Hand-over note after the visit to a contract packer

They need an enclosed robotic packaging cell. It takes single packs off one belt, sets them in batches on a second belt, and so feeds their shrink wrapper. Two people do this by hand today. Expect 24 cells a year.

**Work.** Packs are flat-topped, 200 by 130 mm, up to 45 mm high and 3 kg. They arrive unevenly spaced and slightly askew, at up to 25 m/min. We need twelve picks a minute, placed within 2 mm. The robot is to be rated for 6 kg, gripper included. A batch weighs up to 10 kg.

**Neighbours.** Belts in this line are 254 mm wide and run 920 mm above the floor. The wrapper rolls on its own castors, and its hood closes against our frame. Our belt must carry batches at least 500 mm past the frame into its hood, where 650 mm is free. The hood has two-channel guard switches. Their 24 inch screen has a VESA 100 mount.

**Space.** 1.8 m along the line, not counting belts, screen and cables. 2.1 m across with everything closed, screen included. 2.4 m high. The controls must fit inside this. The goods lift allows 550 kg, and from there the cell is pushed by hand.

**Supply and hall.** Single-phase 230 V, 1,800 W at most, and air at 6 bar. The hall is dry, 15 to 30 °C; IP20 is enough.

**Safety.** Operators must see the work and reach it from both long sides. ISO 10218-2 and ISO 13857 apply. The robot must not run without the wrapper in place and shut. A power failure must not drop a pack.

**Cost and making.** A middle-priced machine. We build packaging machines and have a small metal shop. The customer wants all spares from us, so the robot is our own build. This number pays for no hardened moulds or dies, and two fitters assemble each cell.

# The design

**What the packs ask of the arm**

A pack must be lifted, carried from one belt to the other, turned square and set down. That takes four motions, two level, one upright and one turn, and the pack always stays level. Twelve picks a minute leave 5 s for each. I allow 1 s for each swing and 0.5 s for each of four vertical moves, which leaves 1 s for the vacuum.

A delta robot would be quick, but it would hang from roof beams 2 m up, and those would have to be stiff. A gantry needs about 0.7 m of travel along the belts, with beams across the operators' view. A SCARA arm stands on the deck, close to its load, and has exactly the four motions.

**Belts to the front, arm behind**

The two belts lie end to end, 140 mm apart, 335 mm in front of the cell's middle. The shoulder stands 360 mm behind their centre line. With the belts in the middle of the cell, the elbow's sweep of 350 + 69 = 419 mm would reach 779 mm from the middle, through doors that lie at 760.

With its long side along the belt, the gripper last fits before the end glazing 464 mm along from the shoulder, so the arm needs √(360² + 464²) = 587 mm. Links of 350 and 300 mm give 650.

At the top of its stroke the cups hang 109 mm above the belt. A 45 mm pack then passes 19 mm over its neighbours.

**Frame, deck and cabinet**

The frame is 1,520 mm square: 80 x 80 posts and 40 x 80 rails of slotted aluminium profile. A welded tube frame would have to be kept straight over 1.5 m and drilled for each hinge and clip. The profile needs little more than a saw, and the slots take nearly every fixing.

Four 80 x 80 beams form the deck at 870 mm, and the controls stand below it. At full stretch and 440°/s the moving masses pull sideways with (7 x 0.65 + 10 x 0.47 + 5 x 0.175) x 7.7² = 600 N, about 0.5 m above the deck. With the overhanging weight, that tips the pedestal with 400 N m. A 12.7 mm steel subplate spreads this over two beams. The pedestal is a welded steel tube, 152.4 mm across.

The upper doors, end panes and roof are 6 mm polycarbonate, routed. The lower doors and panels are laser-cut aluminium. Levelling feet carry the cell. Screwed up, they let it down on four castors of 200 kg each.

**Shoulder and elbow**

I take 7 kg at the shaft, 10 kg for the outer link with its drives and 5 kg for the inner link. Stretched out, that is 7 x 0.65² + 10 x 0.47² + 5 x 0.175² = 5.3 kg m². A quarter turn in 1 s needs 6.3 rad/s², so 33 N m. A 400 W servomotor gives 1.27 N m, and through a 50 to 1 strain wave reducer 47 N m after losses. The reducer is rated at 51.

The elbow has the same motor and a smaller reducer, rated at 33 N m. It sees (7 x 0.3 x 0.65 + 10 x 0.12 x 0.47) x 6.3 = 12 N m from that swing.

Each reducer includes a crossed roller bearing, which carries the link. Base and both links are sand-cast A356, because a pattern is affordable at 24 a year and the shapes are hollow. Only seats and faces are milled. The motor flanges are turned from 7075.

**Lift and roll on one shaft**

A hollow 20 mm ball screw spline does both motions, and the air tubes run through it. The lift motor's 0.55 N m, geared 60 to 40 on a 40 mm lead, gives 130 N, or about 100 N after losses. The load is 7 x 9.81 = 69 N.

The roll motor gives 0.32 x 12 = 3.8 N m, or 3.3 after losses. If only the screw nut were held, the shaft would spin down through it, so both motors have brakes. The lift brake holds 1 N m against 0.29 from the load.

The head's cover is vacuum-formed ABS over a simple tool.

**Six cups**

The cups cover 165 x 105 mm of the pack. They pull 90 N, three times the weight of a 3 kg pack. Three ejectors feed a pair each. Their valves are normally open, so a power failure leaves the vacuum on. A loss of air does not.

**Conveyors**

Each belt slides on an aluminium bed between crowned 32 mm rollers. A 120 W geared servomotor gives 3 N m, which is 3 / 0.0168 = 179 N of pull. A 10 kg batch drags with about 30 N at a friction of 0.3. Jack screws at the end inside the cell tension and track the belt.

A camera on a bridge finds each pack, and an encoder wheel follows the infeed, so the arm can pick from a moving belt. The guard over the drive belt is sintered PA12, which needs no mould.

**Keeping hands out**

The infeed tunnel is 87 mm high inside. For openings from 40 to 120 mm, ISO 13857 asks for 850 mm to the danger. From the tunnel's mouth to the gripper at its pick point it is 940 mm.

The wrapper's hood guards the other end. Its switches, the stop button and the four upper doors each have their own two-channel input on the safety relay. The relay has the controller brake the arm, and half a second later it cuts the drives' power.

A hand at the front door is about 340 mm from the gripper and may move at 1.6 m/s, so behind a door without a lock the arm would have to stop in 0.2 s. From 440°/s at full stretch it takes 5.3 x 7.7 / 127 = 0.32 s, even at the reducer's peak of 127 N m. The upper doors' switches therefore lock, and the relay frees them 1 s after a stop begins. Each door has one at its upper and one at its lower edge. With one alone, the pane would twist by 3 x 680 x 1,026 / (880 x 6³) = 11 mm at its far corner for each newton, and a light pull would let a hand in. In a power failure the locks stay shut, and a key opens them through a hole in the pane.

The cabinet doors open without a key, so every live terminal behind them is finger-safe.

**Cables and air**

Power and signals rise through the deck to keyed sockets on the arm's base. One free conduit, 760 mm long, arches from there over both joints to a connector under the head's top plate. Air enters through a lockable valve that also vents the cell.

**Assembly and service**

Posts, backplate, conveyors and arm are built on the bench. The wired backplate goes in before the deck closes, and the arm before the roof. For service, the head's leads unplug under the top plate, and the end panels come off with eight screws each.

**Check against the brief**

The hood's lock, closer infeed guides, non-return valves and blow-off asked for below are not yet in the model that follows. They hold up its release, and so do the packer's answers on reach from the back, on where the hood opens and on the length of the wrapper's lead.

- Arm rating of 6 kg and packs of 3 kg: met for the drives by the sums above. The shoulder's crossed roller bearing also carries (7 x 0.65 + 10 x 0.47 + 5 x 0.175) x 9.81 = 99 N m of tilt from the weight alone. With the sideways pull added, this has to be checked against what the reducer's maker allows.
- Pack size and height: met only if the packs keep off the outer 14 mm of the infeed belt, where the encoder wheel runs. The tunnel, 288 mm wide inside, doesn't hold them off, so closer guides must be added.
- Twelve picks a minute: to be tested. The swing uses 33 of 47 N m.
- Placing within 2 mm: to be tested. At full speed one deck beam sinks 0.8 mm and the other rises 0.5, which moves the gripper by 1.3 / 270 x 650 = 3 mm, so the arm must settle first.
- Belt speed: met, 30 m/min. Batch of 10 kg: met.
- Belt width and height: met, 254 and 920 mm. Reach into the hood: met, 572 mm, and 576 over the belt guard.
- Space: met, 1.64 m along, 1.84 m across with the screen, 2.16 m to the top of the lights.
- Mass: not shown. The estimate of 480 kg is under the lift's 550, but the pieces' weights have to be added up. Moving by hand: the castors carry 480 / 4 = 120 of their 200 kg each; the push has to be tested.
- Supply: open. Arm 1,200, belts 240 and 24 V supply 240 make 1,680 W, and guessed losses use up the rest of the 1,800. The true input has to be worked out from the data sheets, and the drives' power capped if it is higher.
- Air at 6 bar, IP20 and VESA 100: met, by a valve for 10 bar, finger-safe terminals and holes 100 mm apart. Cooling in a hall at 30 °C, by the two filter fans: to be tested.
- Sight from both long sides: met, through panes from 950 to 2,000 mm up. Reach to the work: met at the front, with 552 mm to the belts' far edge, missed at the back, where the belts begin 968 mm behind the doors. That side serves the arm. Is reach from the front enough for the packer? If not, the belts must lie in the middle, under a delta robot on stiff roof beams. Wrapper interlock: met for a shut hood, by its switches. They prove the wrapper in place only if its lead is too short to roll it off plugged in; that length has to be settled with the packer.
- Power failure: missed. The cups hold while air lasts, but if the hall's compressor stops too, the pack falls. The ejectors need non-return valves, and a blow-off to let go. Its valve, and its tube through the shaft to all three ejectors, have to be laid out; how long the cups then hold has to be tested.
- ISO 13857: met at the infeed, as long as the controller's safe zone holds the pick point.
- ISO 10218-2: missed at the wrapper's hood. It needs a lock like the doors', if it opens within 1.6 x 0.32 = 0.51 m of the gripper. Where it opens, and how the wrapper can carry the lock, has to be worked out with the packer. The upper doors stay locked until the arm stands still; whether panes and locks also withstand a thrown pack has to be tested. The stop circuit's performance level is still to be worked out.
- No moulds or dies: undecided until the conveyor beds' profile is found in stock. If it isn't, the beds must be folded from sheet. Cost and fitting time: not costed.

One more weak spot remains. The arm can reach the end glazing, the bridge, the belts and its own base, and only the safe zones keep it off them. They must allow for the stopping path, which from full speed at full stretch is at least 440 x 0.32 / 2 = 70° at the shoulder. Where their limits then lie has to be worked out, and tested, before release.

design.py (build123d, millimetres) builds the pieces and their assembly, and ends with product, the parts list, where each made piece names the folder of its shop programs. Its other words: bodies: what moves as one, the first standing still; joins: how the copies of a body hold; joints: a tree, each at 0 in the pose drawn; stops: copies that meet at the end of a range; couples: gears, screws, belts and cables; cables: drawn only; order: each copy with the way it comes from, and how far; show: about six seconds of the product at work; yearly: how many are made in a year; spec: the ratings, loads, sizes and flows of such a product; drives: what moves each axis; tools: tool points with their payload. Part 1 of 5:

FILE: design.py
"""Guarded batching cell: a four-axis SCARA arm with six suction cups over two belt conveyors, in a frame of slotted profile."""
import math
from collections import defaultdict, namedtuple
from contextlib import contextmanager
from functools import cache

from build123d import *


UP, DOWN, EAST, WEST, NORTH, SOUTH = (Vector(v) for v in ((0, 0, 1), (0, 0, -1), (1, 0, 0), (-1, 0, 0), (0, 1, 0), (0, -1, 0)))
SIDES = (-1, 1)
CUT = Mode.SUBTRACT
PITCH = {3: 0.5, 4: 0.7, 5: 0.8, 6: 1, 8: 1.25, 10: 1.5, 16: 2}  # ISO metric coarse
CLEAR = {3: 3.4, 4: 4.5, 5: 5.5, 6: 6.6, 8: 9, 10: 11}  # ISO 273 medium
Holes = namedtuple("Holes", "kind d points depth way through", defaults=(DOWN, True))  # kind: drill, tap, ream, sink (flat floor) or countersink
COUNTERSINK = {CLEAR[8]: 2.24 * 8}  # ISO 10642


def polar(r, angle, z=0, x=0):
    return (x + r * math.cos(math.radians(angle)), r * math.sin(math.radians(angle)), z)


def circle_of(d, count, z=0, start=0, x=0):
    """Places on a bolt circle."""
    return [polar(d / 2, start + 360 * k / count, z, x) for k in range(count)]


def corners(dx, dy, z=0, x=0):
    """Places at the corners of a rectangle."""
    return [(x + i * dx / 2, j * dy / 2, z) for i, j in ((-1, -1), (1, -1), (1, 1), (-1, 1))]


# ---- Stock sheet and plate
THIN, MEDIUM, THICK, PLATE, TOOL_PLATE, STOUT, BAR_PLATE, HEAVY = 1.9, 2.28, 3.04, 4.76, 6.35, 7.94, 9.53, 12.7
GLAZING = 6
BEND_R = 4
EDGE_BREAK = 0.3  # on cut edges that a hand meets, where the piece is too large to tumble

# ---- Frame: slotted profile, series 40, slot 8
CELL = 40  # grid of the profile
POST = 2 * CELL
SLOT, LIP, SLOT_DEEP, SLOT_WIDE, CORE = 8, 4.5, 12.2, 20, 6.8
HALF = 760  # half the cell's width and length
OPENING = HALF - POST  # middle to the posts
INSIDE = HALF - CELL  # middle to the rails
RAIL_SLOT = HALF - CELL / 2
POST_SLOT = OPENING + CELL / 2
BOTTOM, DECK, TOP = 145, 870, 2080
SILL, UNDER_DECK, WAIST, LINTEL = BOTTOM + POST, DECK - POST, DECK + POST, TOP - POST
BRACKET_WALL = 6
FOOT_PAD, FOOT_STEM = 90, 16
CASTOR_X, CASTOR_HOLES, CASTOR_WHEEL = 570, 76, 75
GAP = 3  # round doors and panels

# ---- Doors, panels and roof
HINGE_LEAF, HINGE_LONG, HINGE_THICK, HINGE_PIN, HINGE_HOLES = 31, 54, 6, 7, 30
DOOR_SWING, SWING_TO_SCREEN = 164, 118  # until the hinges' screw heads meet, and until the door meets the screen's arm
CLEAR_HINGES = [(WAIST + LINTEL) / 2 + k * 348 for k in (-1, 0, 1)]
CABINET_HINGES = [(SILL + DECK) / 2 + k * 169 for k in SIDES]
HANDLE_Y, HANDLE_LOW, HANDLE_SPAN, HANDLE_OUT, HANDLE_D = 105, 1040, 710, 62, 30
STRIKE_Y, STRIKE_Z, STRIKE_HOLES, STRIKE_THICK, CATCH_HOLES = 55, 12, 40, 5, 30
SWITCH_Y, SWITCH_HOLES, SWITCH_KEY = 185, 100, 26  # a clear door is locked at both edges; a key frees each lock through a hole in the pane
PULL_Y, PULL_Z, PULL_CUTOUT, PULL_HOLES = 103, 767, (66, 42), (76, 50)
POCKET_Y, POCKET_Z, POCKET_HOLES = 345, 395, (436, 186)
CLIP_LEG, CLIP_WALL, CLIP_WIDE, CLIP_HOLE = 30, 6, 40, 20
PANEL_CLIPS = [*((x, SILL, UP) for x in (-580, -195, 195, 580)), *((x, UNDER_DECK, DOWN) for x in (-580, 580)), (-OPENING, 515, EAST), (OPENING, 515, WEST)]
GLAZING_CLIPS = [*((x, LINTEL, DOWN) for x in (-485, -180, 180, 485)), *((x, DECK, UP) for x in (-580, 580)), *((s * OPENING, z, WEST * s) for s in SIDES for z in (1300, 1755)),
                 *((x, DECK, UP) for x in (-140, 180))]  # the last two hold the lower edge beside the conveyor's opening
SKIRT_LEG, SKIRT_DROP, SKIRT_SCREWS = 32, POST + 10, (-630, -320, 320, 630)  # closes the cabinet between deck sheet and side rail
END_PULLS = [(-340, 687), (340, 687)]
GLANDS, GLAND_D = [(-640, 750), (-526, 712), (-474, 712)], 20
TIE_MOUNTS = [*((397 + 56 * k, 742) for k in range(5)), *((439 + 56 * k, 700) for k in range(4)), (621, 721),
              *((-553 + 56 * k, 737) for k in range(3)), (-450, 697), (-404, 697), (-608, 734), (-628, 714)]
HATCH_AT, HATCH_HOLES = (570, 592), 140  # a blanking cover over the spare cable entry
VENT_Z, VENT_CUTOUT, VENT_HOLES = 507, 177, 192
ISOLATOR, ISOLATOR_HOLES, REAR_GLANDS = (520, 690), 48, [(520, 560), (-245, 600)]  # on the wrapper end; mains and outfeed
SHUTOFF, WRAPPER_SOCKET = (-560, 400), (-460, 560)  # on the wrapper end
DOME_AT, DOME_D, DOME_THREAD = 645, 90, 30
ROOF_SCREWS = [*((x, CELL / 2) for x in (-RAIL_SLOT, 0, RAIL_SLOT)), *((x, RAIL_SLOT) for x in (-560, 0, 560))]
DUCT_WIDE, DUCT_HIGH, DUCT_LONG, DUCT_HOLES, DUCT_PITCH = 30, 40, 1120, 900, 25
SCREEN_AT, SCREEN_TURN, SCREEN_SIZE, SCREEN_DEEP, VESA = Vector(-831, -1183, 1395), 216, (570, 345), 50, 100
SCREEN_ARM_Z, SCREEN_ARM_HOLES = 1025, 90
STOP_Z, STOP_BOX, STOP_HOLES, STOP_CABLE = 908, 72, 50, 13
EARTH_STUD, STUD_FLANGE, LUG = (615, 600), 1, 0.8  # inside each black door and panel

# ---- Conveyors
BELT_X, BELT_TOP, BELT_WIDE, BELT_THICK = -335, 920, 254, 1.5
ROLLER_D, ROLLER_LONG, JOURNAL, JOURNAL_PRESS, JOURNAL_IN, JOURNAL_COLLAR = 32, 280, 12, 0.035, 24, 15
CROWN, CROWN_LONG, JOURNAL_SEAT = 0.3, 70, 12.01  # tapered ends keep the belt in the middle; the seat is k5
ROLLER_Z = BELT_TOP - BELT_THICK - ROLLER_D / 2
BED_WIDE, BED_SHORT = 288, 20  # the bed ends short of each roller
INFEED, OUTFEED = (-1200, 90), (265, 1315)  # rollers, along the line; the second of each is driven
CONVEYOR_FEET = {"Infeed": (-420, -80), "Outfeed": (430, 660)}
HEAD_THICK, HEAD_R, HEAD_LONG, HEAD_HOLES = STOUT, 19, 80, (40, 64)
SLACKEN, TAKE_UP = 3, 7  # travel of a head plate, inward and outward; the belts run at 0.3 % stretch, 4 mm on the infeed
JACK_LONG, JACK_WIDE, JACK_HOLES, JACK_SCREW, JACK_HEAD = 55, 16, (24, 48), 16, 3.5
JACK_GAP = JACK_HEAD + SLACKEN + 1
BEARING_OD, BEARING_WIDE, BEARING_SEAT, FLOAT_SEAT, END_FLOAT = 24, 6, 23.99, 24.02, 1  # 6901: one of each roller in an M6 seat, the other sliding in a G7 bore
BELT_DRIVE = (32, 32, 108, 15)  # 3GT: teeth of both pulleys, teeth of the belt, width
BELT_DRIVE_ANGLE, GEARMOTOR_PCD, GEARMOTOR_PILOT, DRIVE_SHAFT = 240, 94, 34, 10
MOTOR_TRAVEL, MOTOR_LOBE = 2, 27  # the gearmotor slides either way, to tension the toothed belt
GUARD_EARS, GUARD_HIGH, GUARD_WIDE = 27, 30, 42
FOOT_REACH = 61
GUSSET_HOLES, GUSSET_LONG = (40, 95), 115
TUNNEL_FROM, TUNNEL_LONG, TUNNEL_TOP, TUNNEL_THICK, TUNNEL_BEND, TUNNEL_HOLES = -1114, 350, 1011, 4, 6, (29, 194)
PHOTO_EYES = (-130, 560)

# ---- Deck, bridge and pedestal
ARM_X, ARM_Y = 25, 205
INNER_BEAM = BELT_X + BED_WIDE / 2 + FOOT_REACH + CELL / 2
OUTER_BEAM = BELT_X - BED_WIDE / 2 - FOOT_REACH - CELL / 2
DECK_BEAMS = (OUTER_BEAM, INNER_BEAM, 2 * ARM_X - INNER_BEAM, -OUTER_BEAM)
DECK_SCREWS = [(x - CELL / 2, y) for x in DECK_BEAMS for y in (-600, 600)]
DUCT_WAY = 648  # the ducts' cables go down through the deck here
DECK_GROMMETS = [(330, ARM_Y), (-10, -420), (-650, -560), (-650, 270), *(p[:2] for p in corners(2 * DUCT_WAY, 2 * DUCT_WAY))]
PAN, PAN_DEEP, PAN_WALL, PAN_FLANGE, PAN_GLAND = (165, 150), 48, 2.5, 20, 18  # closes the deck under the infeed's gearmotor
PAN_AT = (INNER_BEAM - CELL - PAN[0] / 2, INFEED[1] - 55)
PAN_SCREWS = corners(PAN[0] - 35, PAN[1] + 24)
BRIDGE_Y, BRIDGE_TOP, END_CAP = -520, 1545, 4
TRACKER_Y, TRACKER_WHEEL, TRACKER_D, TRACKER_PCD = -625, 96, 58, 48
TRACKER_ARM, TRACKER_HALF, PIVOT_D, PIVOT_LONG, BUSH_WALL = 62, 25, 8, 10, 1
SUBPLATE, SUBPLATE_HOLES = (350, 300), (2 * (ARM_X - INNER_BEAM) + CELL, 240)
COLUMN_D, COLUMN_WALL, COLUMN_HIGH, PEDESTAL_FOOT = 152.4, 4.76, 128, 200
ARM_Z = DECK + 3 * HEAVY + COLUMN_HIGH

# ---- Control cabinet
FLOOR_BEAM = INNER_BEAM - CELL / 2
FLOOR_BEAMS = (FLOOR_BEAM, (FLOOR_BEAM + INSIDE) / 2)
FLOOR_HALF, FLOOR_SCREW = INSIDE + 5, 620
BACKPLATE_WIDE, BACKPLATE_HIGH, BACKPLATE_FLANGE, BACKPLATE_REACH, BACKPLATE_HOLES = 900, UNDER_DECK - SILL - 2 * THIN, 40, 15, 800
DIN_RAILS, DIN_LONG, DIN_HOLES = (145, -145), 760, (-370, 0, 370)  # EN 60715 top-hat rail 35 x 7.5
CABLE_WAYS, GROMMET_HOLE, CLINCH_HOLE = [(s * 300, 240) for s in SIDES], 50, 5.4
CONTROLLER, CONTROLLER_HOLES = (440, 260, 85), (464, 150)
CONTROLLER_SOCKETS = {name: 70 * k - 175 for k, name in enumerate(("control supply", "servo power", "motors", "encoders", "stop circuit", "network"))}
REGULATOR_AT, REGULATOR_HOLES = (400, 0), 66
MODULES = {  # rail, place along it, width, height, depth
    "Circuit breaker": (0, 320, 36, 90, 75), "Contactor": (0, 250, 90, 80, 90), "Power supply": (0, 150, 63, 125, 115), "Safety relay": (0, 52, 112, 100, 115),
    "Earth bar": (0, -86, 150, 60, 50), "Infeed driver": (0, -200, 50, 120, 110), "Outfeed driver": (0, -280, 50, 120, 110), "Terminal block": (1, 260, 150, 60, 50), "Logic controller": (1, 70, 150, 100, 80),
    "Network switch": (1, -90, 48, 110, 80), "Screen computer": (1, -240, 160, 110, 60)}

# ---- Arm: axes
INNER_LONG, OUTER_LONG = 350, 300
SHOULDER, ELBOW = -47, 113
SHOULDER_RANGE, ELBOW_RANGE, ROLL_RANGE, OVERRUN = 148, 150, 720, 2
STROKE, LIFT_LEFT, LEAD, LIFT_OVERRUN = 210, 35, 40, 2
LIFT_RANGE = [LIFT_LEFT - STROKE - LIFT_OVERRUN, LIFT_LEFT + LIFT_OVERRUN]  # from buffer to buffer; the controller keeps to the stroke
DRAFT = 1.5
FIT = 0.04  # off a spigot in its H7 bore
PIN_D, PIN_LONG = 8, 20  # ISO 8734 dowels, which locate the foot
PIN_PRESS, PIN_SLIP = PIN_D - 0.02, PIN_D + 0.02
# The head of a cap screw on the inner link meets a rubber ring on the head of another. The ring takes an overrun at teaching speed; after a hit at full speed the screws are renewed.
Stop = namedtuple("Stop", "r screw long head buffer")
SHOULDER_STOP, ELBOW_STOP = Stop(122, 10, 20, 16, 26), Stop(72, 8, 16, 13, 21)

# ---- Arm: shoulder and elbow drives
Reducer = namedtuple("Reducer", "size ratio od spline thick total pd race inner_pcd outer_pcd screw collar collar_pcd")
SHOULDER_SET = Reducer(25, 50, 110, 85, 10, 35, 63.5, 88, 77, 102, 4, 138, 124)
ELBOW_SET = Reducer(20, 50, 90, 70, 8.5, 29, 50.8, 72, 62, 84, 3, 112, 102)
SEAT, COLLAR, SPIGOT, SPIGOT_HIGH, BRIM = 18, 8, 88, 2, 3
SERVO, SERVO_LONG, SERVO_FLANGE, SERVO_PILOT, SERVO_PCD, SERVO_SHAFT, SERVO_OUT = 60, 88, 7, 50, 70, 14, 30  # flange 60, pilot 50, 4 x M5 on 70
SEAL_OD, SEAL_WIDE, SEAL_Z = 26, 7, 4
ENCODER_HIGH, CORD = 22, 1.5


def spline_screws(r, z=0):
    return circle_of(r.inner_pcd, 16, z, 11.25)


def flange_holes(r):
    collar = circle_of(r.collar_pcd, 8, 0, 22.5)
    return [Holes("sink", 1.5 * (r.screw + 1), spline_screws(r, -SPIGOT_HIGH), SPIGOT_HIGH + 5, UP), Holes("drill", CLEAR[r.screw], spline_screws(r), SEAT, UP),
            Holes("tap", 5, circle_of(SERVO_PCD, 4, 0, 45), 11, UP, False), Holes("drill", CLEAR[5], collar, COLLAR, UP) if r is SHOULDER_SET else Holes("tap", 5, collar, COLLAR, UP)]


# ---- Arm: base
BASE_HIGH, BASE_R, BASE_WALL, BASE_ROOF = 190, 81, 8, 20
BASE_FOOT, BASE_FOOT_THICK, BASE_BOLTS = 180, 15, 150
BOX_HALF, BOX_END, BOX_WINDOW, BOX_WINDOW_Z, CONDUIT_X, CONDUIT_THREAD = 61, 182, (76, 124), 92, 148, 32
CONDUIT, CONDUIT_FITTING = 24, 60
BASE_DOWELS = [(-40, s * 81) for s in SIDES]
PANEL_SCREWS = [(s * 46, BOX_WINDOW_Z + k * 55) for s in SIDES for k in SIDES]
POWER_SOCKET, POWER_SOCKET_D, SIGNAL_SOCKET, SOCKET_D, PANEL_AIR = (-14, 54), 32, (22, 45), 20, (24, 70)
BOARD, BOARD_HOLES, BOARD_Z, BOARD_THICK, BOARD_POST = (68, 40), (60, 32), 102, 1.6, 10
BATTERY_Z, BATTERY_HOLES, BASE_EARTH, UNION_THREAD = 138, 40, (BOX_END, 15, 180), 14


def buffer_places(stop, limit, z):
    """Where a joint's two buffers stand, so that the striker meets them just past the axis' range."""
    angle = 180 - limit - OVERRUN - 2 * math.degrees(math.asin((stop.head + stop.buffer) / 4 / stop.r))
    return [polar(stop.r, s * angle, z) for s in SIDES]


SHOULDER_STOPS = buffer_places(SHOULDER_STOP, SHOULDER_RANGE, BASE_HIGH)
BASE_HOLES = [
    Holes("drill", CLEAR[10], corners(BASE_BOLTS, BASE_BOLTS), BASE_FOOT_THICK, UP), Holes("ream", PIN_SLIP, [(x, y, 0) for x, y in BASE_DOWELS], 9, UP, False),
    Holes("tap", 5, circle_of(SHOULDER_SET.collar_pcd, 8, BASE_HIGH, 22.5), 11, DOWN, False), Holes("tap", SHOULDER_STOP.screw, SHOULDER_STOPS, BASE_ROOF)]
BASE_REAR_HOLES = [Holes("tap", 4, [(BOX_END, y, z) for y, z in PANEL_SCREWS], 7, WEST, False), Holes("tap", 6, [BASE_EARTH], 9, WEST, False)]
BASE_BOLT_SEATS = Holes("sink", 18, corners(BASE_BOLTS, BASE_BOLTS, BASE_FOOT_THICK), 2)

# ---- Arm: inner link; z = 0 is the top of the base
HUB_R, KNEE_R, WAIST_HALF, WAIST_BLEND = 81, 61, 53, 80
HUB_LOW, LINK_LOW, LINK_TOP, LINK_EDGE, HUB_RAMP = 2, 14, 68, 4, 112
HUB_ROOM, KNEE_ROOM, CHANNEL, STRIKER_BOSS = 145, 102, (110, 266, 86), 13
SHOULDER_STRIKER, ELBOW_STRIKER = (SHOULDER_STOP.r, 0, LINK_LOW), (INNER_LONG - ELBOW_STOP.r, 0, LINK_TOP)
OUTER_Z = LINK_TOP + 10
HUB_FLOOR, KNEE_FLOOR = SEAT + SHOULDER_SET.total, OUTER_Z - SEAT - ELBOW_SET.total
HUB_WELL, KNEE_WELL, WELL = 56, 44, 3  # room for grease
GREASE_PORTS = Holes("tap", 8, [(0, 0, LINK_TOP), (INNER_LONG, 0, KNEE_FLOOR - WELL)], 14)
INNER_HOLES = [
    Holes("sink", 8, circle_of(SHOULDER_SET.outer_pcd, 12, LINK_TOP, 15), 5), Holes("drill", CLEAR[4], circle_of(SHOULDER_SET.outer_pcd, 12, LINK_TOP, 15), LINK_TOP - HUB_FLOOR),
    Holes("tap", ELBOW_STOP.screw, [ELBOW_STRIKER], ELBOW_STOP.long + 2, DOWN, False),
    Holes("sink", 7, circle_of(ELBOW_SET.outer_pcd, 12, LINK_LOW, 15, INNER_LONG), 5, UP), Holes("drill", CLEAR[3], circle_of(ELBOW_SET.outer_pcd, 12, LINK_LOW, 15, INNER_LONG), KNEE_FLOOR - LINK_LOW, UP),
    Holes("tap", SHOULDER_STOP.screw, [SHOULDER_STRIKER], SHOULDER_STOP.long + 3, UP, False)]


def belt_centres(drive):
    """Centre distance of a belt of 3 mm pitch on two pulleys."""
    small, large, teeth, _ = drive
    run = (teeth - (small + large) / 2) * 3
    return (run + math.sqrt(run ** 2 - 8 * ((large - small) * 1.5 / math.pi) ** 2)) / 4


# ---- Arm: outer link and cover; z = 0 is the link's underside
REAR_R, NOSE_X, NOSE_HALF, NOSE_R = 69, 334, 36, 24
RIM, LIP_TOP, TRAY_FLOOR, TRAY_WALL = 32, 44, 17, 10
LIP_PLAY, RIM_PLAY, COVER_PAD = 1.5, 0.5, (10, 2)  # lip and rim stay as cast, clear of the cover; a foam pad at each screw takes up the play
SPOT = TRAY_FLOOR - 2
TOWER_TOP, TOWER_IN, TOWER_OUT, TOWER_FROM, TOWER_PCD, NUT_PLATE = 86, 39.5, 50, 280, 90, 8
REGISTER, REGISTER_DEEP, REGISTER_FIT = 82, 3, 0.02  # bored in one clamping with the spline nut's seat, it centres the screw nut
TOWER_SCREWS = [polar(TOWER_PCD / 2, a, 0, OUTER_LONG)[:2] for a in (-90, -35, 35, 90)]
NUT_SEAT, NUT_FLANGE, NUT_FLANGE_THICK, NUT_PCD, NUT_BODY, NUT_NECK, PULLEY_PCD = 56, 72, 6, 64, 42, 32, 31
ROLL_DRIVE, LIFT_DRIVE = (60, 72, 210, 15), (40, 60, 115, 9)
ROLL_X, LIFT_X = OUTER_LONG - belt_centres(ROLL_DRIVE), OUTER_LONG - belt_centres(LIFT_DRIVE)
ROLL_BELT_Z, LIFT_BELT_Z, SPLINE_TOP, SCREW_NUT_LOW = 38.5, 64.5, 30, 71
POSTS, LOW_POST, BRAKE_POST, TALL_POST = (44, 80), 35, 25, 140
MOTOR_PLATE_Z = SPOT + LOW_POST
SMALL_PILOT, SMALL_PCD, BRAKE_PCD, BRAKE_HIGH, FLAT_MOTOR, LIFT_SHAFT = 26, 38, 48, 29, (56, 42), 8
COVER_WALL, COVER_DRAFT, COVER_EDGE = 2.5, 3, 6
COVER_TOP = MOTOR_PLATE_Z + PLATE + TALL_POST
COVER_SHOULDER, COVER_STEP, COVER_RIDGE, COVER_NOSE = (76, 92), 5.4, 150, 99
COVER_SCREWS, COVER_SCREW_Z, COVER_HOLE, COVER_WINDOW = (30, 250), 38, 38, (45.5, 114)
TOP_PLATE, TOP_AIR = (49, 122), [(38, 22), (38, -22)]  # a spare union, and the one that feeds the valves
HARNESS, HARNESS_X, HARNESS_SCREWS, HARNESS_DROP = (28, 50, 38), -11, 60, 26  # the connector that hangs under the top plate
VALVE_X, VALVE_WALL, VALVE_LOW, VALVE_PITCH, VALVE_SCREWS = 60, -63, 86, 25, (125, 143)
CAP_D, CAP_LONG = (56, 42), 32
SHAFT_D, SHAFT_BORE, SHAFT_LONG, SPLINE_LOW, SCREW_NUT_TOP = 20, 14, 435, -30, 112
STOP_COLLAR, LIFT_BUFFER, LIFT_BUFFER_BORE = (32, 12), (30, 4), 19.5
CIRCLIP, CIRCLIP_GROOVE, CIRCLIP_END = 1.2, (19, 1.3), 3  # DIN 471 behind each collar
LIFT_STOPS = [(SCREW_NUT_TOP - LIFT_RANGE[0], UP), (SPLINE_LOW - LIFT_RANGE[1], DOWN)]  # each buffer's face, and the way to its collar
COLLAR_BACK = LIFT_BUFFER[1] + STOP_COLLAR[1]
SHAFT_TOP = LIFT_STOPS[0][0] + COLLAR_BACK + CIRCLIP_END
SHAFT_LOW = SHAFT_TOP - SHAFT_LONG


def cover_wall(x, side, inset):
    """A point at the height of the cover's screws on its side wall, inset from the outer face, and the wall's outward normal."""
    rear, nose = REAR_R, NOSE_R
    angle = math.atan2(NOSE_HALF, NOSE_X) + math.acos((rear - nose) / math.hypot(NOSE_X, NOSE_HALF))
    lean = math.radians(COVER_DRAFT)
    across = rear - (COVER_SCREW_Z - RIM) * math.tan(lean)
    normal = Vector(math.cos(angle) * math.cos(lean), side * math.sin(angle) * math.cos(lean), math.sin(lean))
    return Vector(x, side * (across - x * math.cos(angle)) / math.sin(angle), COVER_SCREW_Z) - normal * inset, normal


COVER_FIXINGS = [cover_wall(x, s, 0) for x in COVER_SCREWS for s in SIDES]
MOTOR_POSTS = corners(*POSTS, 0, ROLL_X) + corners(*POSTS, 0, LIFT_X)
ELBOW_STOPS = buffer_places(ELBOW_STOP, ELBOW_RANGE, 0)
OUTER_HOLES = [
    Holes("drill", CLEAR[5], circle_of(ELBOW_SET.collar_pcd, 8, 0, 22.5), TRAY_FLOOR, UP),
    Holes("tap", 4, circle_of(NUT_PCD, 6, 0, 30, OUTER_LONG), TRAY_FLOOR, UP), Holes("tap", ELBOW_STOP.screw, ELBOW_STOPS, TRAY_FLOOR, UP),
    Holes("sink", 10, circle_of(ELBOW_SET.collar_pcd, 8, TRAY_FLOOR, 22.5), TRAY_FLOOR - SPOT),
    Holes("tap", 4, [(x, y, TOWER_TOP) for x, y in TOWER_SCREWS], 10, DOWN, False)]
POST_THREADS, POST_SEATS = Holes("tap", 5, MOTOR_POSTS, TRAY_FLOOR, UP), Holes("sink", 12, [(x, y, TRAY_FLOOR) for x, y, _ in MOTOR_POSTS], TRAY_FLOOR - SPOT)
OUTER_SIDE_HOLES = [Holes("tap", 4, [tuple(p - n * (COVER_WALL + LIP_PLAY))], 8, -n) for p, n in COVER_FIXINGS]
NUT_PLATE_HOLES = [Holes("drill", CLEAR[4], [(x - OUTER_LONG, y, NUT_PLATE) for x, y in TOWER_SCREWS], NUT_PLATE), Holes("tap", 4, circle_of(NUT_PCD, 6, NUT_PLATE, 30), NUT_PLATE + REGISTER_DEEP - 0.5)]
COLLAR_HOLES = [Holes("tap", 4, [polar(STOP_COLLAR[0] / 2, a, STOP_COLLAR[1] / 2)], 7, -Vector(polar(1, a))) for a in (0, 120)]

# ---- Gripper
HUB_D, HUB_LONG, HUB_GRIP, HUB_BORE, HUB_PCD, HUB_SLIT, HUB_WINDOW = 38, 100, 42, 16, 27, 1.5, (14, 26)
HUB_CLAMP_X, HUB_CLAMP_Z, HUB_CLAMP_SEAT, HUB_NOTCH = 14, (HUB_LONG - 9, HUB_LONG - 25), 5, 7.94
HUB_KEY_Z, HUB_KEY_TIP = HUB_LONG - 17, 8.9  # a cone-point screw seats in a spline groove, and so clocks the gripper
SAW = (63, 36, 66)  # the slitting saw's diameter, and the x and z at which it stops
UPPER_PLATE, SPACERS, SPACER_LONG, CUP_PLATE = 76, 58, 50, (170, 108)
CUP_ROWS, CUP_PAIR, CUP_D, CUP_STEM, CUP_STUD, CUP_DROP, EJECTOR_HOLES = (-70, 0, 70), 80, 24, 15, 13, 62, 30
GRIPPER_TURN = 0  # from the belts
CUPS = [(x, s * CUP_PAIR / 2) for x in CUP_ROWS for s in SIDES]
GRIP_LOW = SHAFT_LOW + HUB_GRIP - HUB_LONG
CUP_PLATE_Z = GRIP_LOW - 2 * TOOL_PLATE - SPACER_LONG
HUB_HOLES = [
    Holes("tap", 4, circle_of(HUB_PCD, 4, 0, 45), 9, UP, False), Holes("drill", HUB_WINDOW[0], [(-HUB_D / 2, 0, HUB_WINDOW[1])], HUB_D / 2 - 3, EAST),
    Holes("drill", CLEAR[4], [(HUB_CLAMP_X, -HUB_CLAMP_SEAT, z) for z in HUB_CLAMP_Z], HUB_CLAMP_SEAT - HUB_SLIT / 2, NORTH),
    Holes("tap", 4, [(HUB_CLAMP_X, HUB_SLIT / 2, z) for z in HUB_CLAMP_Z], 14, NORTH), Holes("tap", 5, [(-HUB_D / 2, 0, HUB_KEY_Z)], (HUB_D - SHAFT_D) / 2 + 0.5, EAST)]


# ======== Features that many pieces share ========

def on(origin, z=UP, x=None):
    """The place at origin whose z axis points along z."""
    return Plane(Vector(origin), x_dir=x, z_dir=z).location


def rod(d, z0, z1, at=((0, 0),), mode=Mode.ADD):
    with Locations(*[(p[0], p[1], (z0 + z1) / 2) for p in at]):
        Cylinder(d / 2, abs(z1 - z0), mode=mode)


def bore(d, z0, z1, at=((0, 0),)):
    rod(d, z0, z1, at, CUT)


def rod_along(d, start, way, length, mode=Mode.ADD):
    with Locations(on(start, way)):
        Cylinder(d / 2, length, align=(Align.CENTER, Align.CENTER, Align.MIN), mode=mode)


def block(x0, x1, y0, y1, z0, z1, r=0, mode=Mode.ADD):
    """A block between two corners, its upright edges rounded by r."""
    with BuildSketch(Plane.XY.offset(min(z0, z1)), mode=Mode.PRIVATE) as plan:
        with Locations(((x0 + x1) / 2, (y0 + y1) / 2)):
            RectangleRounded(abs(x1 - x0), abs(y1 - y0), r) if r else Rectangle(abs(x1 - x0), abs(y1 - y0))
    extrude(plan.sketch, abs(z1 - z0), mode=mode)


def slab(wide, high, z0, z1, r=0, at=(0, 0), mode=Mode.ADD):
    block(at[0] - wide / 2, at[0] + wide / 2, at[1] - high / 2, at[1] + high / 2, z0, z1, r, mode)


def outline(points, plane=Plane.XY, r=0):
    with BuildSketch(plane, mode=Mode.PRIVATE) as sketch:
        with BuildLine():
            Polyline(*points, close=True)
        make_face()
        if r:
            fillet(sketch.vertices(), r)
    return sketch.sketch


def turned(*points, mode=Mode.ADD):
    """Revolves a profile of (radius, z) about the z axis."""
    revolve(outline(points, Plane.XZ), Axis.Z, mode=mode)


def hexagon(across, z0, z1, mode=Mode.ADD):
    extrude(outline([polar(across / math.sqrt(3), 60 * k)[:2] for k in range(6)], Plane.XY.offset(z0)), z1 - z0, dir=UP, mode=mode)


def slots(long, wide, z0, z1, at, angle=0):
    with BuildSketch(Plane.XY.offset(z0), mode=Mode.PRIVATE) as plan:
        with Locations(*[p[:2] for p in at]):
            SlotOverall(long, wide, rotation=angle)
    extrude(plan.sketch, z1 - z0, mode=CUT)


def flat_at(d):
    """From the axis of a motor's shaft to its flat."""
    return d / 2 - (1 if d >= 10 else 0.5)


def shaft_flat(d, z0, z1, mode):
    block(flat_at(d), d / 2 + 0.5, -d / 2, d / 2, z0, z1, mode=mode)


def fold(path, thick, y0, y1, r=BEND_R):
    """Bent strip from y0 to y1: path is its outer face in x and z, with square corners, and the metal lies to its left."""
    runs = [(Vector(b) - Vector(a)).normalized() for a, b in zip(path, path[1:])]
    lefts = [Vector(-v.Y, v.X) for v in runs]
    inner = [Vector(p) + shift * thick for p, shift in zip(path, [lefts[0], *(a + b for a, b in zip(lefts, lefts[1:])), lefts[-1]])]
    with BuildSketch(Plane.XZ.offset(-y1), mode=Mode.PRIVATE) as section:
        with BuildLine():
            FilletPolyline(*path, radius=r + thick)
            FilletPolyline(*inner, radius=r)
            Line(path[0], inner[0])
            Line(path[-1], inner[-1])
        make_face()
    extrude(section.sketch, y1 - y0, dir=SOUTH)


def pilot_hole(h):
    """Diameter and full depth of the drill that goes before a tap or a reamer."""
    if h.kind == "tap":
        return round(h.d - PITCH[h.d] + 0.001, 1), h.depth + (0 if h.through else 2 * PITCH[h.d])
    return round(h.d - 0.2, 1), h.depth + (0 if h.through else 1)


def cut_holes(table):
    for h in table:
        pilot, deep = pilot_hole(h) if h.kind in ("tap", "ream") else (h.d, h.depth)
        floor = [(0, h.depth)] if h.through else [(pilot / 2, h.depth), (pilot / 2, deep), (0, deep + 0.3 * pilot)]
        mouth = [(COUNTERSINK[h.d] / 2 + 0.5, -0.5), (h.d / 2, (COUNTERSINK[h.d] - h.d) / 2)] if h.kind == "countersink" else [(h.d / 2, -0.5)]
        with BuildPart(mode=Mode.PRIVATE) as tool:
            turned((0, -0.5), *mouth, (h.d / 2, h.depth), *floor)
        add([on(p, h.way) * tool.part for p in h.points], mode=CUT)


# ======== Standard parts ========

CAP_HEADS = {3: (5.5, 2.5), 4: (7, 3), 5: (8.5, 4), 6: (10, 5), 8: (13, 6), 10: (16, 8)}  # ISO 4762: head, key
BUTTON_HEADS = {3: (5.7, 2), 4: (7.6, 2.5), 5: (9.5, 3), 6: (10.5, 4), 8: (14, 5)}  # ISO 7380


def make_cap_screw(d, length):
    head, key = CAP_HEADS[d]
    with BuildPart() as screw:
        turned((0, -length), (d / 2, -length), (d / 2, 0), (head / 2, 0), (head / 2, d), (0, d))
        hexagon(key, 0.45 * d, d, CUT)
    return screw.part


def make_button_screw(d, length):
    head, key = BUTTON_HEADS[d]
    high = 0.55 * d
    with BuildPart() as screw:
        turned((0, -length), (d / 2, -length), (d / 2, 0), (head / 2, 0), (head / 2, 0.3 * high), (0.62 * key, high), (0, high))
        hexagon(key, 0.35 * high, high, CUT)
    return screw.part


def make_set_screw(d, length):
    with BuildPart() as screw:
        turned((0, -length), (0.38 * d, -length), (d / 2, 0.12 * d - length), (d / 2, 0), (0, 0))
        hexagon(d / 2, -0.4 * length, 0, CUT)
    return screw.part


def make_cone_screw(d, length):
    """ISO 4027."""
    with BuildPart() as screw:
        turned((0, -length), (d / 8, -length), (d / 2, 3 * d / 8 - length), (d / 2, 0), (0, 0))
        hexagon(d / 2, -0.3 * length, 0, CUT)
    return screw.part


def make_countersunk_screw(d, length):
    head = COUNTERSINK[CLEAR[d]]
    with BuildPart() as screw:
        turned((0, -length), (d / 2, -length), (d / 2, (d - head) / 2), (head / 2, 0), (0, 0))
        hexagon(BUTTON_HEADS[d][1], -0.44 * d, 0, CUT)
    return screw.part


def make_jack_screw():
    with BuildPart() as screw:
        hexagon(8, 0, JACK_HEAD)
        rod(5, -JACK_SCREW, 0)
    return screw.part


def make_shoulder_screw():
    """ISO 7379; the end of its shoulder lies on z = 0."""
    r = (PIVOT_D - 0.03) / 2
    with BuildPart() as screw:
        turned((0, -11), (3, -11), (3, -2.6), (2.3, -2.6), (2.3, 0), (r, 0), (r, PIVOT_LONG), (6.5, PIVOT_LONG), (6.5, PIVOT_LONG + 5.5), (0, PIVOT_LONG + 5.5))
        hexagon(4, PIVOT_LONG + 2.2, PIVOT_LONG + 5.5, CUT)
    return screw.part


def make_flanged_bush():
    """Its flange seats on z = 0."""
    r, low = PIVOT_D / 2, BUSH_WALL - PIVOT_LONG + 0.5
    with BuildPart() as bush:
        turned((r, low), (r + BUSH_WALL - 0.2, low), (r + BUSH_WALL + 0.01, low + 0.6), (r + BUSH_WALL + 0.01, 0), (7.5, 0), (7.5, BUSH_WALL), (r, BUSH_WALL))
    return bush.part


def make_circlip():
    """DIN 471, as it sits in its groove."""
    r = CIRCLIP_GROOVE[0] / 2
    with BuildPart() as ring:
        rod(2 * r + 4.2, 0, CIRCLIP, [(0, 0.5)])
        block(-5.8, 5.8, -r - 3.2, -r / 2, 0, CIRCLIP, 1.5)  # lugs
        bore(2 * r, 0, CIRCLIP)
        block(-1.8, 1.8, -2 * r, 0, 0, CIRCLIP, mode=CUT)
        bore(2, 0, CIRCLIP, [(s * 3.8, -r - 1.3) for s in SIDES])
    return ring.part


def make_nut(d, across, high):
    with BuildPart() as nut:
        hexagon(across, 0, high)
        bore(d, 0, high)
    return nut.part


def make_lock_nut():
    with BuildPart() as nut:
        turned((0, 0), (7.1, 0), (7.1, 1.1), (4.9, 2.1), (4.7, 7.3), (4, 9.1), (0, 9.1))
        hexagon(10, 0, 7.3)
        bore(6, 0, 9.1)
    return nut.part


def make_clinch_nut():
    with BuildPart() as nut:
        turned((2, -0.9), (CLINCH_HOLE / 2, -0.9), (CLINCH_HOLE / 2, 0), (3.95, 0), (3.95, 2), (2, 2))
    return nut.part


def make_earth_stud():
    with BuildPart() as stud:
        rod(7.5, 0, STUD_FLANGE)
        rod(6, 0, 12)
    return stud.part


def make_earth_lug():
    """Ring terminal; its wire leaves along x."""
    with BuildPart() as lug:
        rod(12, 0, LUG)
        block(0, 13, -2, 2, 0, LUG)
        rod_along(4.9, (11, 0, 2.6), EAST, 10.5)
        bore(6.4, 0, LUG)
    return lug.part


SEAL_WASHER, SQUEEZE, WIDE_WASHER = 1, 0.2, 2


def make_washer(hole, d, thick):
    with BuildPart() as washer:
        rod(d, 0, thick)
        bore(hole, 0, thick)
    return washer.part


def make_slot_nut(d):
    half = [(6.75, 0), (6.75, -4), (4.35, -6.4)]
    with BuildPart() as nut:
        extrude(outline([(3.9, 1.2), (3.9, 0), *half, *[(-y, z) for y, z in half[::-1]], (-3.9, 0), (-3.9, 1.2)], Plane.YZ), 11, both=True)
        bore(d, -7, 2)
    return nut.part


def make_dowel():
    with BuildPart() as pin:
        rod(PIN_D + 0.01, 0, PIN_LONG)  # m6
        chamfer(pin.edges().filter_by(GeomType.CIRCLE), 0.8)
    return pin.part


def make_stop_buffer(stop):
    """It is stretched over the screw's head."""
    return make_washer(stop.head - 2 * SQUEEZE, stop.buffer, stop.screw)


def make_standoff(length, d=5, across=8):
    """Hexagon post with a stud below and a tapped hole above."""
    with BuildPart() as post:
        hexagon(across, 0, length)
        rod(d, -2 * d, 0)
        bore(d, length - 2.4 * d, length)
    return post.part


def make_spacer(length, d, across):
    with BuildPart() as post:
        hexagon(across, 0, length)
        bore(d, 0, length)
    return post.part


def make_o_ring(d):
    with BuildPart() as ring:
        Torus((d + CORD) / 2, CORD / 2)
    return ring.part


def make_bearing_ring(inner):
    """One ring of a 6901 ball bearing."""
    with BuildPart() as ring:
        rod(15.8 if inner else BEARING_OD, 0, BEARING_WIDE)
        bore(JOURNAL if inner else 16.2, 0, BEARING_WIDE)
    return ring.part


def make_gland(d, high, cable):
    """Cable gland or conduit fitting; its thread points to -z."""
    with BuildPart() as gland:
        hexagon(d + 4, 0, 5)
        turned((0, -10), (d / 2, -10), (d / 2, 5), (d / 2 + 1.5, 6), (d / 2 + 1.5, high - 4), (cable / 2 + 1, high), (0, high))
        bore(cable, -10, high)
    return gland.part


def make_air_union():
    """Bulkhead union, M14 x 1, with a push-in socket for 6 mm tube at each end."""
    with BuildPart() as union:
        hexagon(17, 0, 5)
        turned((0, -22), (5.5, -22), (5.5, -18), (UNION_THREAD / 2, -18), (UNION_THREAD / 2, 5), (6, 5), (6, 16), (4, 16), (4, 18), (5.5, 18), (5.5, 20), (0, 20))
        bore(4, -22, 20)
        bore(6, 5, 20)
        bore(6, -22, -7)
    return union.part


# ======== Frame ========

def slot_points(closed=False):
    """A T-slot in a face that lies on y = 0, with the metal below it."""
    mouth = [(SLOT / 2, -1.8 if closed else 1), (SLOT / 2, -LIP), (SLOT_WIDE / 2, -LIP), (SLOT_WIDE / 2, -7), (4.8, -SLOT_DEEP)]
    return mouth + [(-x, y) for x, y in mouth[::-1]]


@cache
def profile_section(cells, smooth):
    """One or two cells wide (x) and two high (y); smooth closes the slots of the +x face."""
    xs, ys = [(k - (cells - 1) / 2) * CELL for k in range(cells)], [-CELL / 2, CELL / 2]
    reach = cells * CELL / 2
    arm = [(reach - 13.5, -11.5), (reach - 8.5, -7), (reach - 3, -7), (reach - 3, 7), (reach - 8.5, 7), (reach - 13.5, 11.5)]
    quarter = arm + [(11.5, 11.5)] if cells == 2 else arm
    void = [tuple(Vector(p).rotate(Axis.Z, a))[:2] for a in range(0, 360, 180 // cells) for p in quarter]
    with BuildSketch(mode=Mode.PRIVATE) as section:
        RectangleRounded(cells * CELL, POST, 3)
        add(outline(void), mode=CUT)
        with Locations(*[(x, y) for x in xs for y in ys]):
            Circle(CORE / 2, mode=CUT)
        with Locations(*[Location((x, s * CELL), 90 - 90 * s) for x in xs for s in SIDES], *[Location((-reach, y), 90) for y in ys]):
            add(outline(slot_points()), mode=CUT)
        with Locations(*[Location((reach, y), -90) for y in ys]):
            add(outline(slot_points(smooth)), mode=CUT)
    return section.sketch


def profile(cells, smooth, length):
    with BuildPart() as bar:
        extrude(profile_section(cells, smooth), length)
    return bar.part


POST_HOLES = [Holes("tap", 8, corners(CELL, CELL), 20, UP)]
BRIDGE_LONG = INNER_BEAM - OUTER_BEAM + POST


def make_post():
    with BuildPart() as post:
        extrude(profile_section(2, True), TOP - BOTTOM)
        cut_holes(POST_HOLES)
    return post.part


def make_deck_beam():
    return profile(2, True, 2 * INSIDE)


def make_plain_rail():
    return profile(1, True, 2 * OPENING)


def make_waist_rail():
    return profile(1, False, 2 * OPENING)


def make_cross_beam():
    return profile(1, False, 2 * INSIDE)


def make_bridge_leg():
    return profile(1, False, BRIDGE_TOP - CELL - DECK)


def make_bridge_beam():
    return profile(1, False, BRIDGE_LONG)


def make_corner_bracket():
    """Die-cast bracket 40 x 80; its legs lie on z = 0 and x = 0."""
    w = BRACKET_WALL
    with BuildPart() as bracket:
        extrude(outline([(0, 0), (38, 0), (38, w), (w, 38), (0, 38)], Plane.XZ), 38, both=True)
        for s in SIDES:
            block(w, 40, s * 3, s * 35, w, 40, mode=CUT)
            rod_along(CLEAR[8], (CELL / 2, s * CELL / 2, 0), UP, w, CUT)
            rod_along(CLEAR[8], (0, s * CELL / 2, CELL / 2), EAST, w, CUT)
    return bracket.part


def make_end_cap():
    """Its two pegs press into the profile's cores."""
    with BuildPart() as cap:
        slab(CELL, POST, 0, END_CAP, 3)
        chamfer(cap.edges().group_by(Axis.Z)[-1], 1)
        rod(CORE + 0.08, -8, 0, [(0, s * CELL / 2) for s in SIDES])
    return cap.part


FOOT_PLATE_HOLES = [Holes("countersink", CLEAR[8], corners(CELL, CELL), HEAVY, UP)]  # flush heads leave the lock nut free for a spanner


def make_foot_plate():
    with BuildPart() as plate:
        slab(POST, POST, 0, HEAVY, 3)
        bore(FOOT_STEM, 0, HEAVY)
        cut_holes(FOOT_PLATE_HOLES)
    return plate.part


def make_levelling_foot():
    with BuildPart() as foot:
        r = FOOT_PAD / 2
        turned((0, 0), (r - 3, 0), (r - 3, 6), (r, 6), (r, 17), (r - 4, 22), (13, 26), (0, 26))
        hexagon(19, 26, 44)
        rod(FOOT_STEM, 44, BOTTOM + 35)
    return foot.part


CASTOR_AXLE = (0, 24, -62)


def make_castor_fork():
    with BuildPart() as fork:
        slab(CASTOR_HOLES + 22, CELL, -4, 0, 5)
        bore(CLEAR[8], -4, 0, [(s * CASTOR_HOLES / 2, 0) for s in SIDES])
        rod(54, -16, -4)
        extrude(outline([(-22, -16), (26, -16), (35, -66), (28, -73), (15, -70)], Plane.YZ), 18, both=True)
        block(-15, 15, -30, 40, -80, -19, mode=CUT)
        rod_along(10, Vector(CASTOR_AXLE) + WEST * 21, EAST, 42)
    return fork.part


def make_castor_wheel():
    with BuildPart() as wheel:
        rod_along(CASTOR_WHEEL, Vector(CASTOR_AXLE) + WEST * 14, EAST, 28)
        fillet(wheel.edges().filter_by(GeomType.CIRCLE), 5)
        rod_along(10.1, Vector(CASTOR_AXLE) + WEST * 15, EAST, 30, CUT)
    return wheel.part


def make_floor_sheet():
    with BuildPart() as sheet:
        slab(2 * FLOOR_HALF, 2 * FLOOR_HALF, 0, THIN)
        for x, y, _ in corners(2 * HALF, 2 * HALF):
            slab(2 * POST + 4, 2 * POST + 4, 0, THIN, 3, (x, y), CUT)
        bore(CLEAR[6], 0, THIN, [(x, s * y) for s in SIDES for x, y in ((FLOOR_BEAM, BACKPLATE_HOLES / 2), *((x, FLOOR_SCREW) for x in FLOOR_BEAMS))])
    return sheet.part


def make_deck_sheet():
    with BuildPart() as sheet:
        slab(2 * INSIDE - 4, 2 * INSIDE - 4, 0, THIN)
        for x, y, _ in corners(2 * HALF, 2 * HALF):
            slab(2 * POST + 4, 2 * POST + 4, 0, THIN, 3, (x, y), CUT)
        slab(*PAN, 0, THIN, 8, PAN_AT, CUT)  # the infeed's gearmotor hangs through into its pan
        bore(CLINCH_HOLE, 0, THIN, [(PAN_AT[0] + x, PAN_AT[1] + y) for x, y, _ in PAN_SCREWS])
        bore(CLEAR[6], 0, THIN, DECK_SCREWS + [(FLOOR_BEAM, s * BACKPLATE_HOLES / 2) for s in SIDES])
        bore(GROMMET_HOLE, 0, THIN, DECK_GROMMETS)
    return sheet.part


def make_deck_skirt():
    """Upside down: its leg lies on z = 0 under the side rail, and its wall on x = 0 meets the deck sheet's edge."""
    with BuildPart() as skirt:
        fold([(0, SKIRT_DROP), (0, 0), (SKIRT_LEG, 0)], THIN, 2 - OPENING, OPENING - 2)
        bore(CLEAR[6], 0, THIN, [(CELL / 2 + THIN, y) for y in (*SKIRT_SCREWS, -CATCH_HOLES / 2, CATCH_HOLES / 2)])
    return skirt.part


def make_motor_pan():
    """It hangs from z = 0."""
    wide, long = (size + 2 * PAN_WALL for size in PAN)
    with BuildPart() as pan:
        slab(wide, long, -PAN_DEEP, 0, 8 + PAN_WALL)
        fillet(pan.edges().group_by(Axis.Z)[0], 3 + PAN_WALL)
        slab(wide, PAN[1] + 2 * PAN_FLANGE, -3, 0, 8)
        with BuildPart(mode=CUT) as hollow:
            slab(*PAN, PAN_WALL - PAN_DEEP, 0, 8)
            fillet(hollow.edges().group_by(Axis.Z)[0], 3)
        bore(CLEAR[4], -3, 0, PAN_SCREWS)
        rod_along(GLAND_D + 0.4, (-PAN[0] / 2, 0, -PAN_GLAND), WEST, PAN_WALL, CUT)
    return pan.part


def make_grommet():
    with BuildPart() as grommet:
        turned((20, -2), (27, -2), (27, 0), (25, 0), (25, THIN), (27, THIN), (27, THIN + 2), (20, THIN + 2))
    return grommet.part


# ======== Doors, panels and roof ========
# A door lies flat: x runs from the cell's middle to its post, y is the height above the floor.

def door_blank(low, high, thick, hinges):
    block(GAP / 2, OPENING - GAP, low + GAP, high - GAP, 0, thick, 3)
    bore(CLEAR[6], 0, thick, [(OPENING - CELL / 2, z + s * HINGE_HOLES / 2) for z in hinges for s in SIDES])
    bore(CLEAR[4], 0, thick, [(STRIKE_Y + s * STRIKE_HOLES / 2, z) for z in (low + STRIKE_Z, high - STRIKE_Z) for s in SIDES])


def pull_cutout(x, z):
    slab(*PULL_CUTOUT, 0, THICK, 4, (x, z), CUT)
    bore(3, 0, THICK, [(x + u, z + v) for u, v, _ in corners(*PULL_HOLES)])


def make_clear_door():
    with BuildPart() as door:
        door_blank(WAIST, LINTEL, GLAZING, CLEAR_HINGES)
        bore(CLEAR[8], 0, GLAZING, [(HANDLE_Y, HANDLE_LOW), (HANDLE_Y, HANDLE_LOW + HANDLE_SPAN)])
        bore(CLEAR[4], 0, GLAZING, [(SWITCH_Y + s * STRIKE_HOLES / 2, z) for z in (WAIST + STRIKE_Z, LINTEL - STRIKE_Z) for s in SIDES])
        bore(8, 0, GLAZING, [(SWITCH_Y, z) for z in (WAIST + SWITCH_KEY, LINTEL - SWITCH_KEY)])
    return door.part


def make_cabinet_door(pocket=False):
    with BuildPart() as door:
        door_blank(SILL, DECK, THICK, CABINET_HINGES)
        pull_cutout(PULL_Y, PULL_Z)
        if pocket:
            bore(CLEAR[4], 0, THICK, [(POCKET_Y + u, POCKET_Z + v) for u, v, _ in corners(*POCKET_HOLES)])
    return door.part


def make_pocket_door():
    return make_cabinet_door(True)


def hinge_leaf(side):
    block(side * (HINGE_PIN + 0.4), side * HINGE_LEAF, -HINGE_LONG / 2, HINGE_LONG / 2, 0, HINGE_THICK, 2)
    bore(CLEAR[6], 0, HINGE_THICK, [(side * CELL / 2, s * HINGE_HOLES / 2) for s in SIDES])


def knuckle(side, y0, y1):
    rod_along(2 * HINGE_PIN, (0, y0, HINGE_PIN), NORTH, y1 - y0)
    block(side * 1, side * 10, y0, y1, 0, HINGE_THICK)

def make_hinge_post_leaf():
    """The pin runs along y."""
    with BuildPart() as leaf:
        hinge_leaf(-1)
        knuckle(-1, -HINGE_LONG / 2, -10)
        knuckle(-1, 10, HINGE_LONG / 2)
        rod_along(6, (0, -10, HINGE_PIN), NORTH, 20)
    return leaf.part


def make_hinge_door_leaf():
    with BuildPart() as leaf:
        hinge_leaf(1)
        knuckle(1, -9.95, 9.95)
        rod_along(6.1, (0, -10, HINGE_PIN), NORTH, 20, CUT)
    return leaf.part


def make_handle():
    """Tube handle; its feet stand on z = 0, along y."""
    with BuildPart() as handle:
        for s in SIDES:
            y = s * HANDLE_SPAN / 2
            foot = [(y - s * 16, 0), (y + s * 16, 0), (y + s * 12, 25), (y - s * 4, HANDLE_OUT + 14), (y - s * 22, HANDLE_OUT + 14), (y - s * 22, HANDLE_OUT - 16), (y - s * 14, 28)]
            extrude(outline(foot, Plane.YZ, 3), 15.5, both=True)
            rod_along(HANDLE_D + 6, (0, y - s * 10, HANDLE_OUT), SOUTH * s, 22)
            bore(8, 0, 16, [(0, y)])
        rod_along(HANDLE_D, (0, 15 - HANDLE_SPAN / 2, HANDLE_OUT), NORTH, HANDLE_SPAN - 30)
    return handle.part


def make_strike(long=52, high=14):
    with BuildPart() as strike:
        slab(long, high, 0, STRIKE_THICK, 2)
        bore(4, 0, STRIKE_THICK, [(s * STRIKE_HOLES / 2, 0) for s in SIDES])
    return strike.part


def make_catch():
    """Magnetic catch for a pair of doors; its poles lie on y = 0."""
    with BuildPart() as catch:
        block(-80, 80, 0, 22, 0, 6, 2)
        for s in SIDES:
            block(s * 32, s * 78, 0, 20, 6, 18, 2)
        slots(CLEAR[6] + 3, CLEAR[6], 0, 6, [(s * CATCH_HOLES / 2, 10.5) for s in SIDES], 90)
    return catch.part


def make_switch_actuator():
    """Its tongue enters the door switch, whose bolt drops through the hole."""
    with BuildPart() as actuator:
        slab(52, 14, 0, STRIKE_THICK, 2)
        slab(12, 5, 0, STRIKE_THICK + 15)
        slab(5, 6, STRIKE_THICK + 6, STRIKE_THICK + 11, mode=CUT)
        bore(4, 0, STRIKE_THICK, [(s * STRIKE_HOLES / 2, 0) for s in SIDES])
    return actuator.part


def make_door_switch():
    """The slot takes the actuator's tongue; the round hole is for the key."""
    with BuildPart() as switch:
        block(-59, 59, -7, 18, 0, 6, 2)
        block(-42, 42, -7, 18, 6, 34, 2)
        block(-9, 9, -8, 8, STRIKE_Z - 4, STRIKE_Z + 4, mode=CUT)
        rod_along(6, (0, -8, SWITCH_KEY), NORTH, 9, CUT)
        bore(CLEAR[6], 0, 6, [(s * SWITCH_HOLES / 2, 0) for s in SIDES])
    return switch.part


def make_pull():
    with BuildPart() as pull:
        slab(PULL_HOLES[0] + 12, PULL_HOLES[1] + 12, 0, 3, 5)
        slab(PULL_CUTOUT[0] - 1, PULL_CUTOUT[1] - 1, -18, 0, 4)
        slab(PULL_CUTOUT[0] - 6, PULL_CUTOUT[1] - 6, -16, 3, 3, mode=CUT)
        block(-31, 31, 6, 19, 0, 3)  # finger lip
        bore(CLEAR[3], 0, 3, corners(*PULL_HOLES))
    return pull.part


def make_document_pocket():
    with BuildPart() as pocket:
        slab(POCKET_HOLES[0] + 20, POCKET_HOLES[1] + 30, 0, 6, 6)
        block(-200, 200, -100, 100, 6, 30)
        block(-198, 198, -98, 110, 2, 28, mode=CUT)
        bore(4, 0, 6, corners(*POCKET_HOLES))
    return pocket.part


def clip_drilling(thick):
    return [Holes("drill", CLEAR[6], [(CELL / 2 - thick, 0, 0)], CLIP_WALL, UP), Holes("tap", 5, [(0, 0, CLIP_HOLE)], CLIP_WALL, EAST)]


def clip_for(thick):
    """A length of angle: its foot lies on z = 0, and a panel so thick bears on x = 0."""
    with BuildPart() as clip:
        extrude(outline([(0, 0), (CLIP_LEG, 0), (CLIP_LEG, CLIP_WALL), (CLIP_WALL, CLIP_WALL), (CLIP_WALL, CLIP_LEG), (0, CLIP_LEG)], Plane.XZ), CLIP_WIDE / 2, both=True)
        cut_holes(clip_drilling(thick))
    return clip.part


def make_panel_clip():
    return clip_for(THICK)


def make_glazing_clip():
    return clip_for(GLAZING)


def clip_holes(clips):
    return [(x + way.X * CLIP_HOLE, z + way.Z * CLIP_HOLE) for x, z, way in clips]


HATCH_SCREWS = [(HATCH_AT[0] + u, HATCH_AT[1] + v) for u, v, _ in corners(HATCH_HOLES, HATCH_HOLES)]


def end_panel(screen_end):
    with BuildPart() as panel:
        block(GAP - OPENING, OPENING - GAP, SILL + GAP, UNDER_DECK - GAP, 0, THICK, 3)
        bore(CLEAR[5], 0, THICK, clip_holes(PANEL_CLIPS))
        for x, z in END_PULLS:
            pull_cutout(x, z)
        bore(GLAND_D + 0.4, 0, THICK, GLANDS if screen_end else [*REAR_GLANDS, SHUTOFF, WRAPPER_SOCKET])
        slab(VENT_CUTOUT, VENT_CUTOUT, 0, THICK, 3, (0, VENT_Z), CUT)
        fixings = TIE_MOUNTS if screen_end else [(ISOLATOR[0] + u, ISOLATOR[1] + v) for u, v, _ in corners(ISOLATOR_HOLES, ISOLATOR_HOLES)]
        bore(CLEAR[4], 0, THICK, [(u, VENT_Z + v) for u, v, _ in corners(VENT_HOLES, VENT_HOLES)] + fixings)
        if screen_end:
            slab(HATCH_HOLES - 20, HATCH_HOLES - 20, 0, THICK, 6, HATCH_AT, CUT)
            bore(CLINCH_HOLE, 0, THICK, HATCH_SCREWS)
        else:
            bore(42, 0, THICK, [ISOLATOR])
    return panel.part


def make_screen_end_panel():
    return end_panel(True)


def make_wrapper_end_panel():
    return end_panel(False)


def make_blanking_cover():
    with BuildPart() as cover:
        slab(HATCH_HOLES + 16, HATCH_HOLES + 16, 0, THIN, 4)
        bore(CLEAR[4], 0, THIN, corners(HATCH_HOLES, HATCH_HOLES))
    return cover.part


def make_filter_fan():
    """Louvred hood outside (+z), fan inside."""
    with BuildPart() as fan:
        with BuildSketch(Plane.YZ):
            with BuildLine():
                Polyline((114, 16), (114, 0), (-114, 0), (-114, 10), (-72, 50))
                ThreePointArc((-72, 50), (38, 37), (114, 16))
            make_face()
        extrude(amount=107, both=True)
        for k in range(4):
            block(-92, 92, -65 + 15 * k, -59 + 15 * k, 22, 50, mode=CUT)
        for y, floor in ((5, 42), (48, 34)):  # two seams across the hood
            block(-107, 107, y - 0.75, y + 0.75, floor, 50, mode=CUT)
        slab(VENT_CUTOUT - 2, VENT_CUTOUT - 2, -24, 0, 3)
        slab(124, 124, -64, -24, 8)
        turned((22, -64), (58, -64), (58, 23), (0, 23), (0, -20), (22, -20), mode=CUT)
        rod(44, -60, -24)
        for a in (0, 60, 120):
            with Locations(Location((0, 0, -56), (0, 0, a))):
                Box(118, 6, 4)
        bore(4, 0, 10, corners(VENT_HOLES, VENT_HOLES))
    return fan.part


def make_tie_mount():
    with BuildPart() as mount:
        slab(20, 16, 0, 7, 2)
        for s in SIDES:
            block(s * 5, s * 8, -8, 8, 2, 5, mode=CUT)
        bore(4, 0, 7)
    return mount.part


def make_isolator():
    with BuildPart() as switch:
        slab(66, 66, 0, 8, 4)
        rod(44, 8, 16)
        block(-6, 6, -26, 26, 16, 32, 4)
        rod(41, -60, 0)
        bore(4, 0, 6, corners(ISOLATOR_HOLES, ISOLATOR_HOLES))
    return switch.part


SHUTOFF_HALF, SHUTOFF_HIGH, SHUTOFF_PLUG, SHUTOFF_PORT, SHUTOFF_PADLOCK, SHUTOFF_LUG = 20, 16, 16, 4, 28, 20


def shutoff_sector(r, start, sweep, z0, z1, mode=Mode.ADD):
    revolve(outline([(SHUTOFF_PLUG / 2 - 1, z0), (r, z0), (r, z1), (SHUTOFF_PLUG / 2 - 1, z1)], Plane.XZ.rotated((0, 0, start))), Axis.Z, sweep, mode=mode)


def make_shutoff_body():
    """Air comes in from +x and leaves through the threaded neck; the exhaust opens toward +y."""
    with BuildPart() as body:
        slab(2 * SHUTOFF_HALF, 2 * SHUTOFF_HIGH, -SHUTOFF_HIGH, SHUTOFF_HIGH, 3)
        block(-7, 7, -SHUTOFF_PADLOCK - 7, 0, SHUTOFF_HIGH - 4, SHUTOFF_HIGH, 3)  # eye for the padlock
        rod_along(GLAND_D, (-SHUTOFF_HALF, 0, 0), WEST, 14)
        rod_along(14, (SHUTOFF_HALF, 0, 0), EAST, 14)
        bore(6, 0, SHUTOFF_HIGH, [(0, -SHUTOFF_PADLOCK)])
        bore(SHUTOFF_PLUG + 0.1, -10.05, SHUTOFF_HIGH)
        bore(SHUTOFF_PLUG + 3.1, 5.95, 10.05)
        shutoff_sector(13, 180 - SHUTOFF_LUG / 2, 90 + SHUTOFF_LUG, SHUTOFF_HIGH - 3, SHUTOFF_HIGH, CUT)
        for way in (EAST, WEST, NORTH):
            rod_along(SHUTOFF_PORT, (0, 0, 0), way, SHUTOFF_HALF + 14, CUT)
        for way in (EAST, WEST):
            rod_along(6, way * (SHUTOFF_HALF + 2), way, 12, CUT)
    return body.part
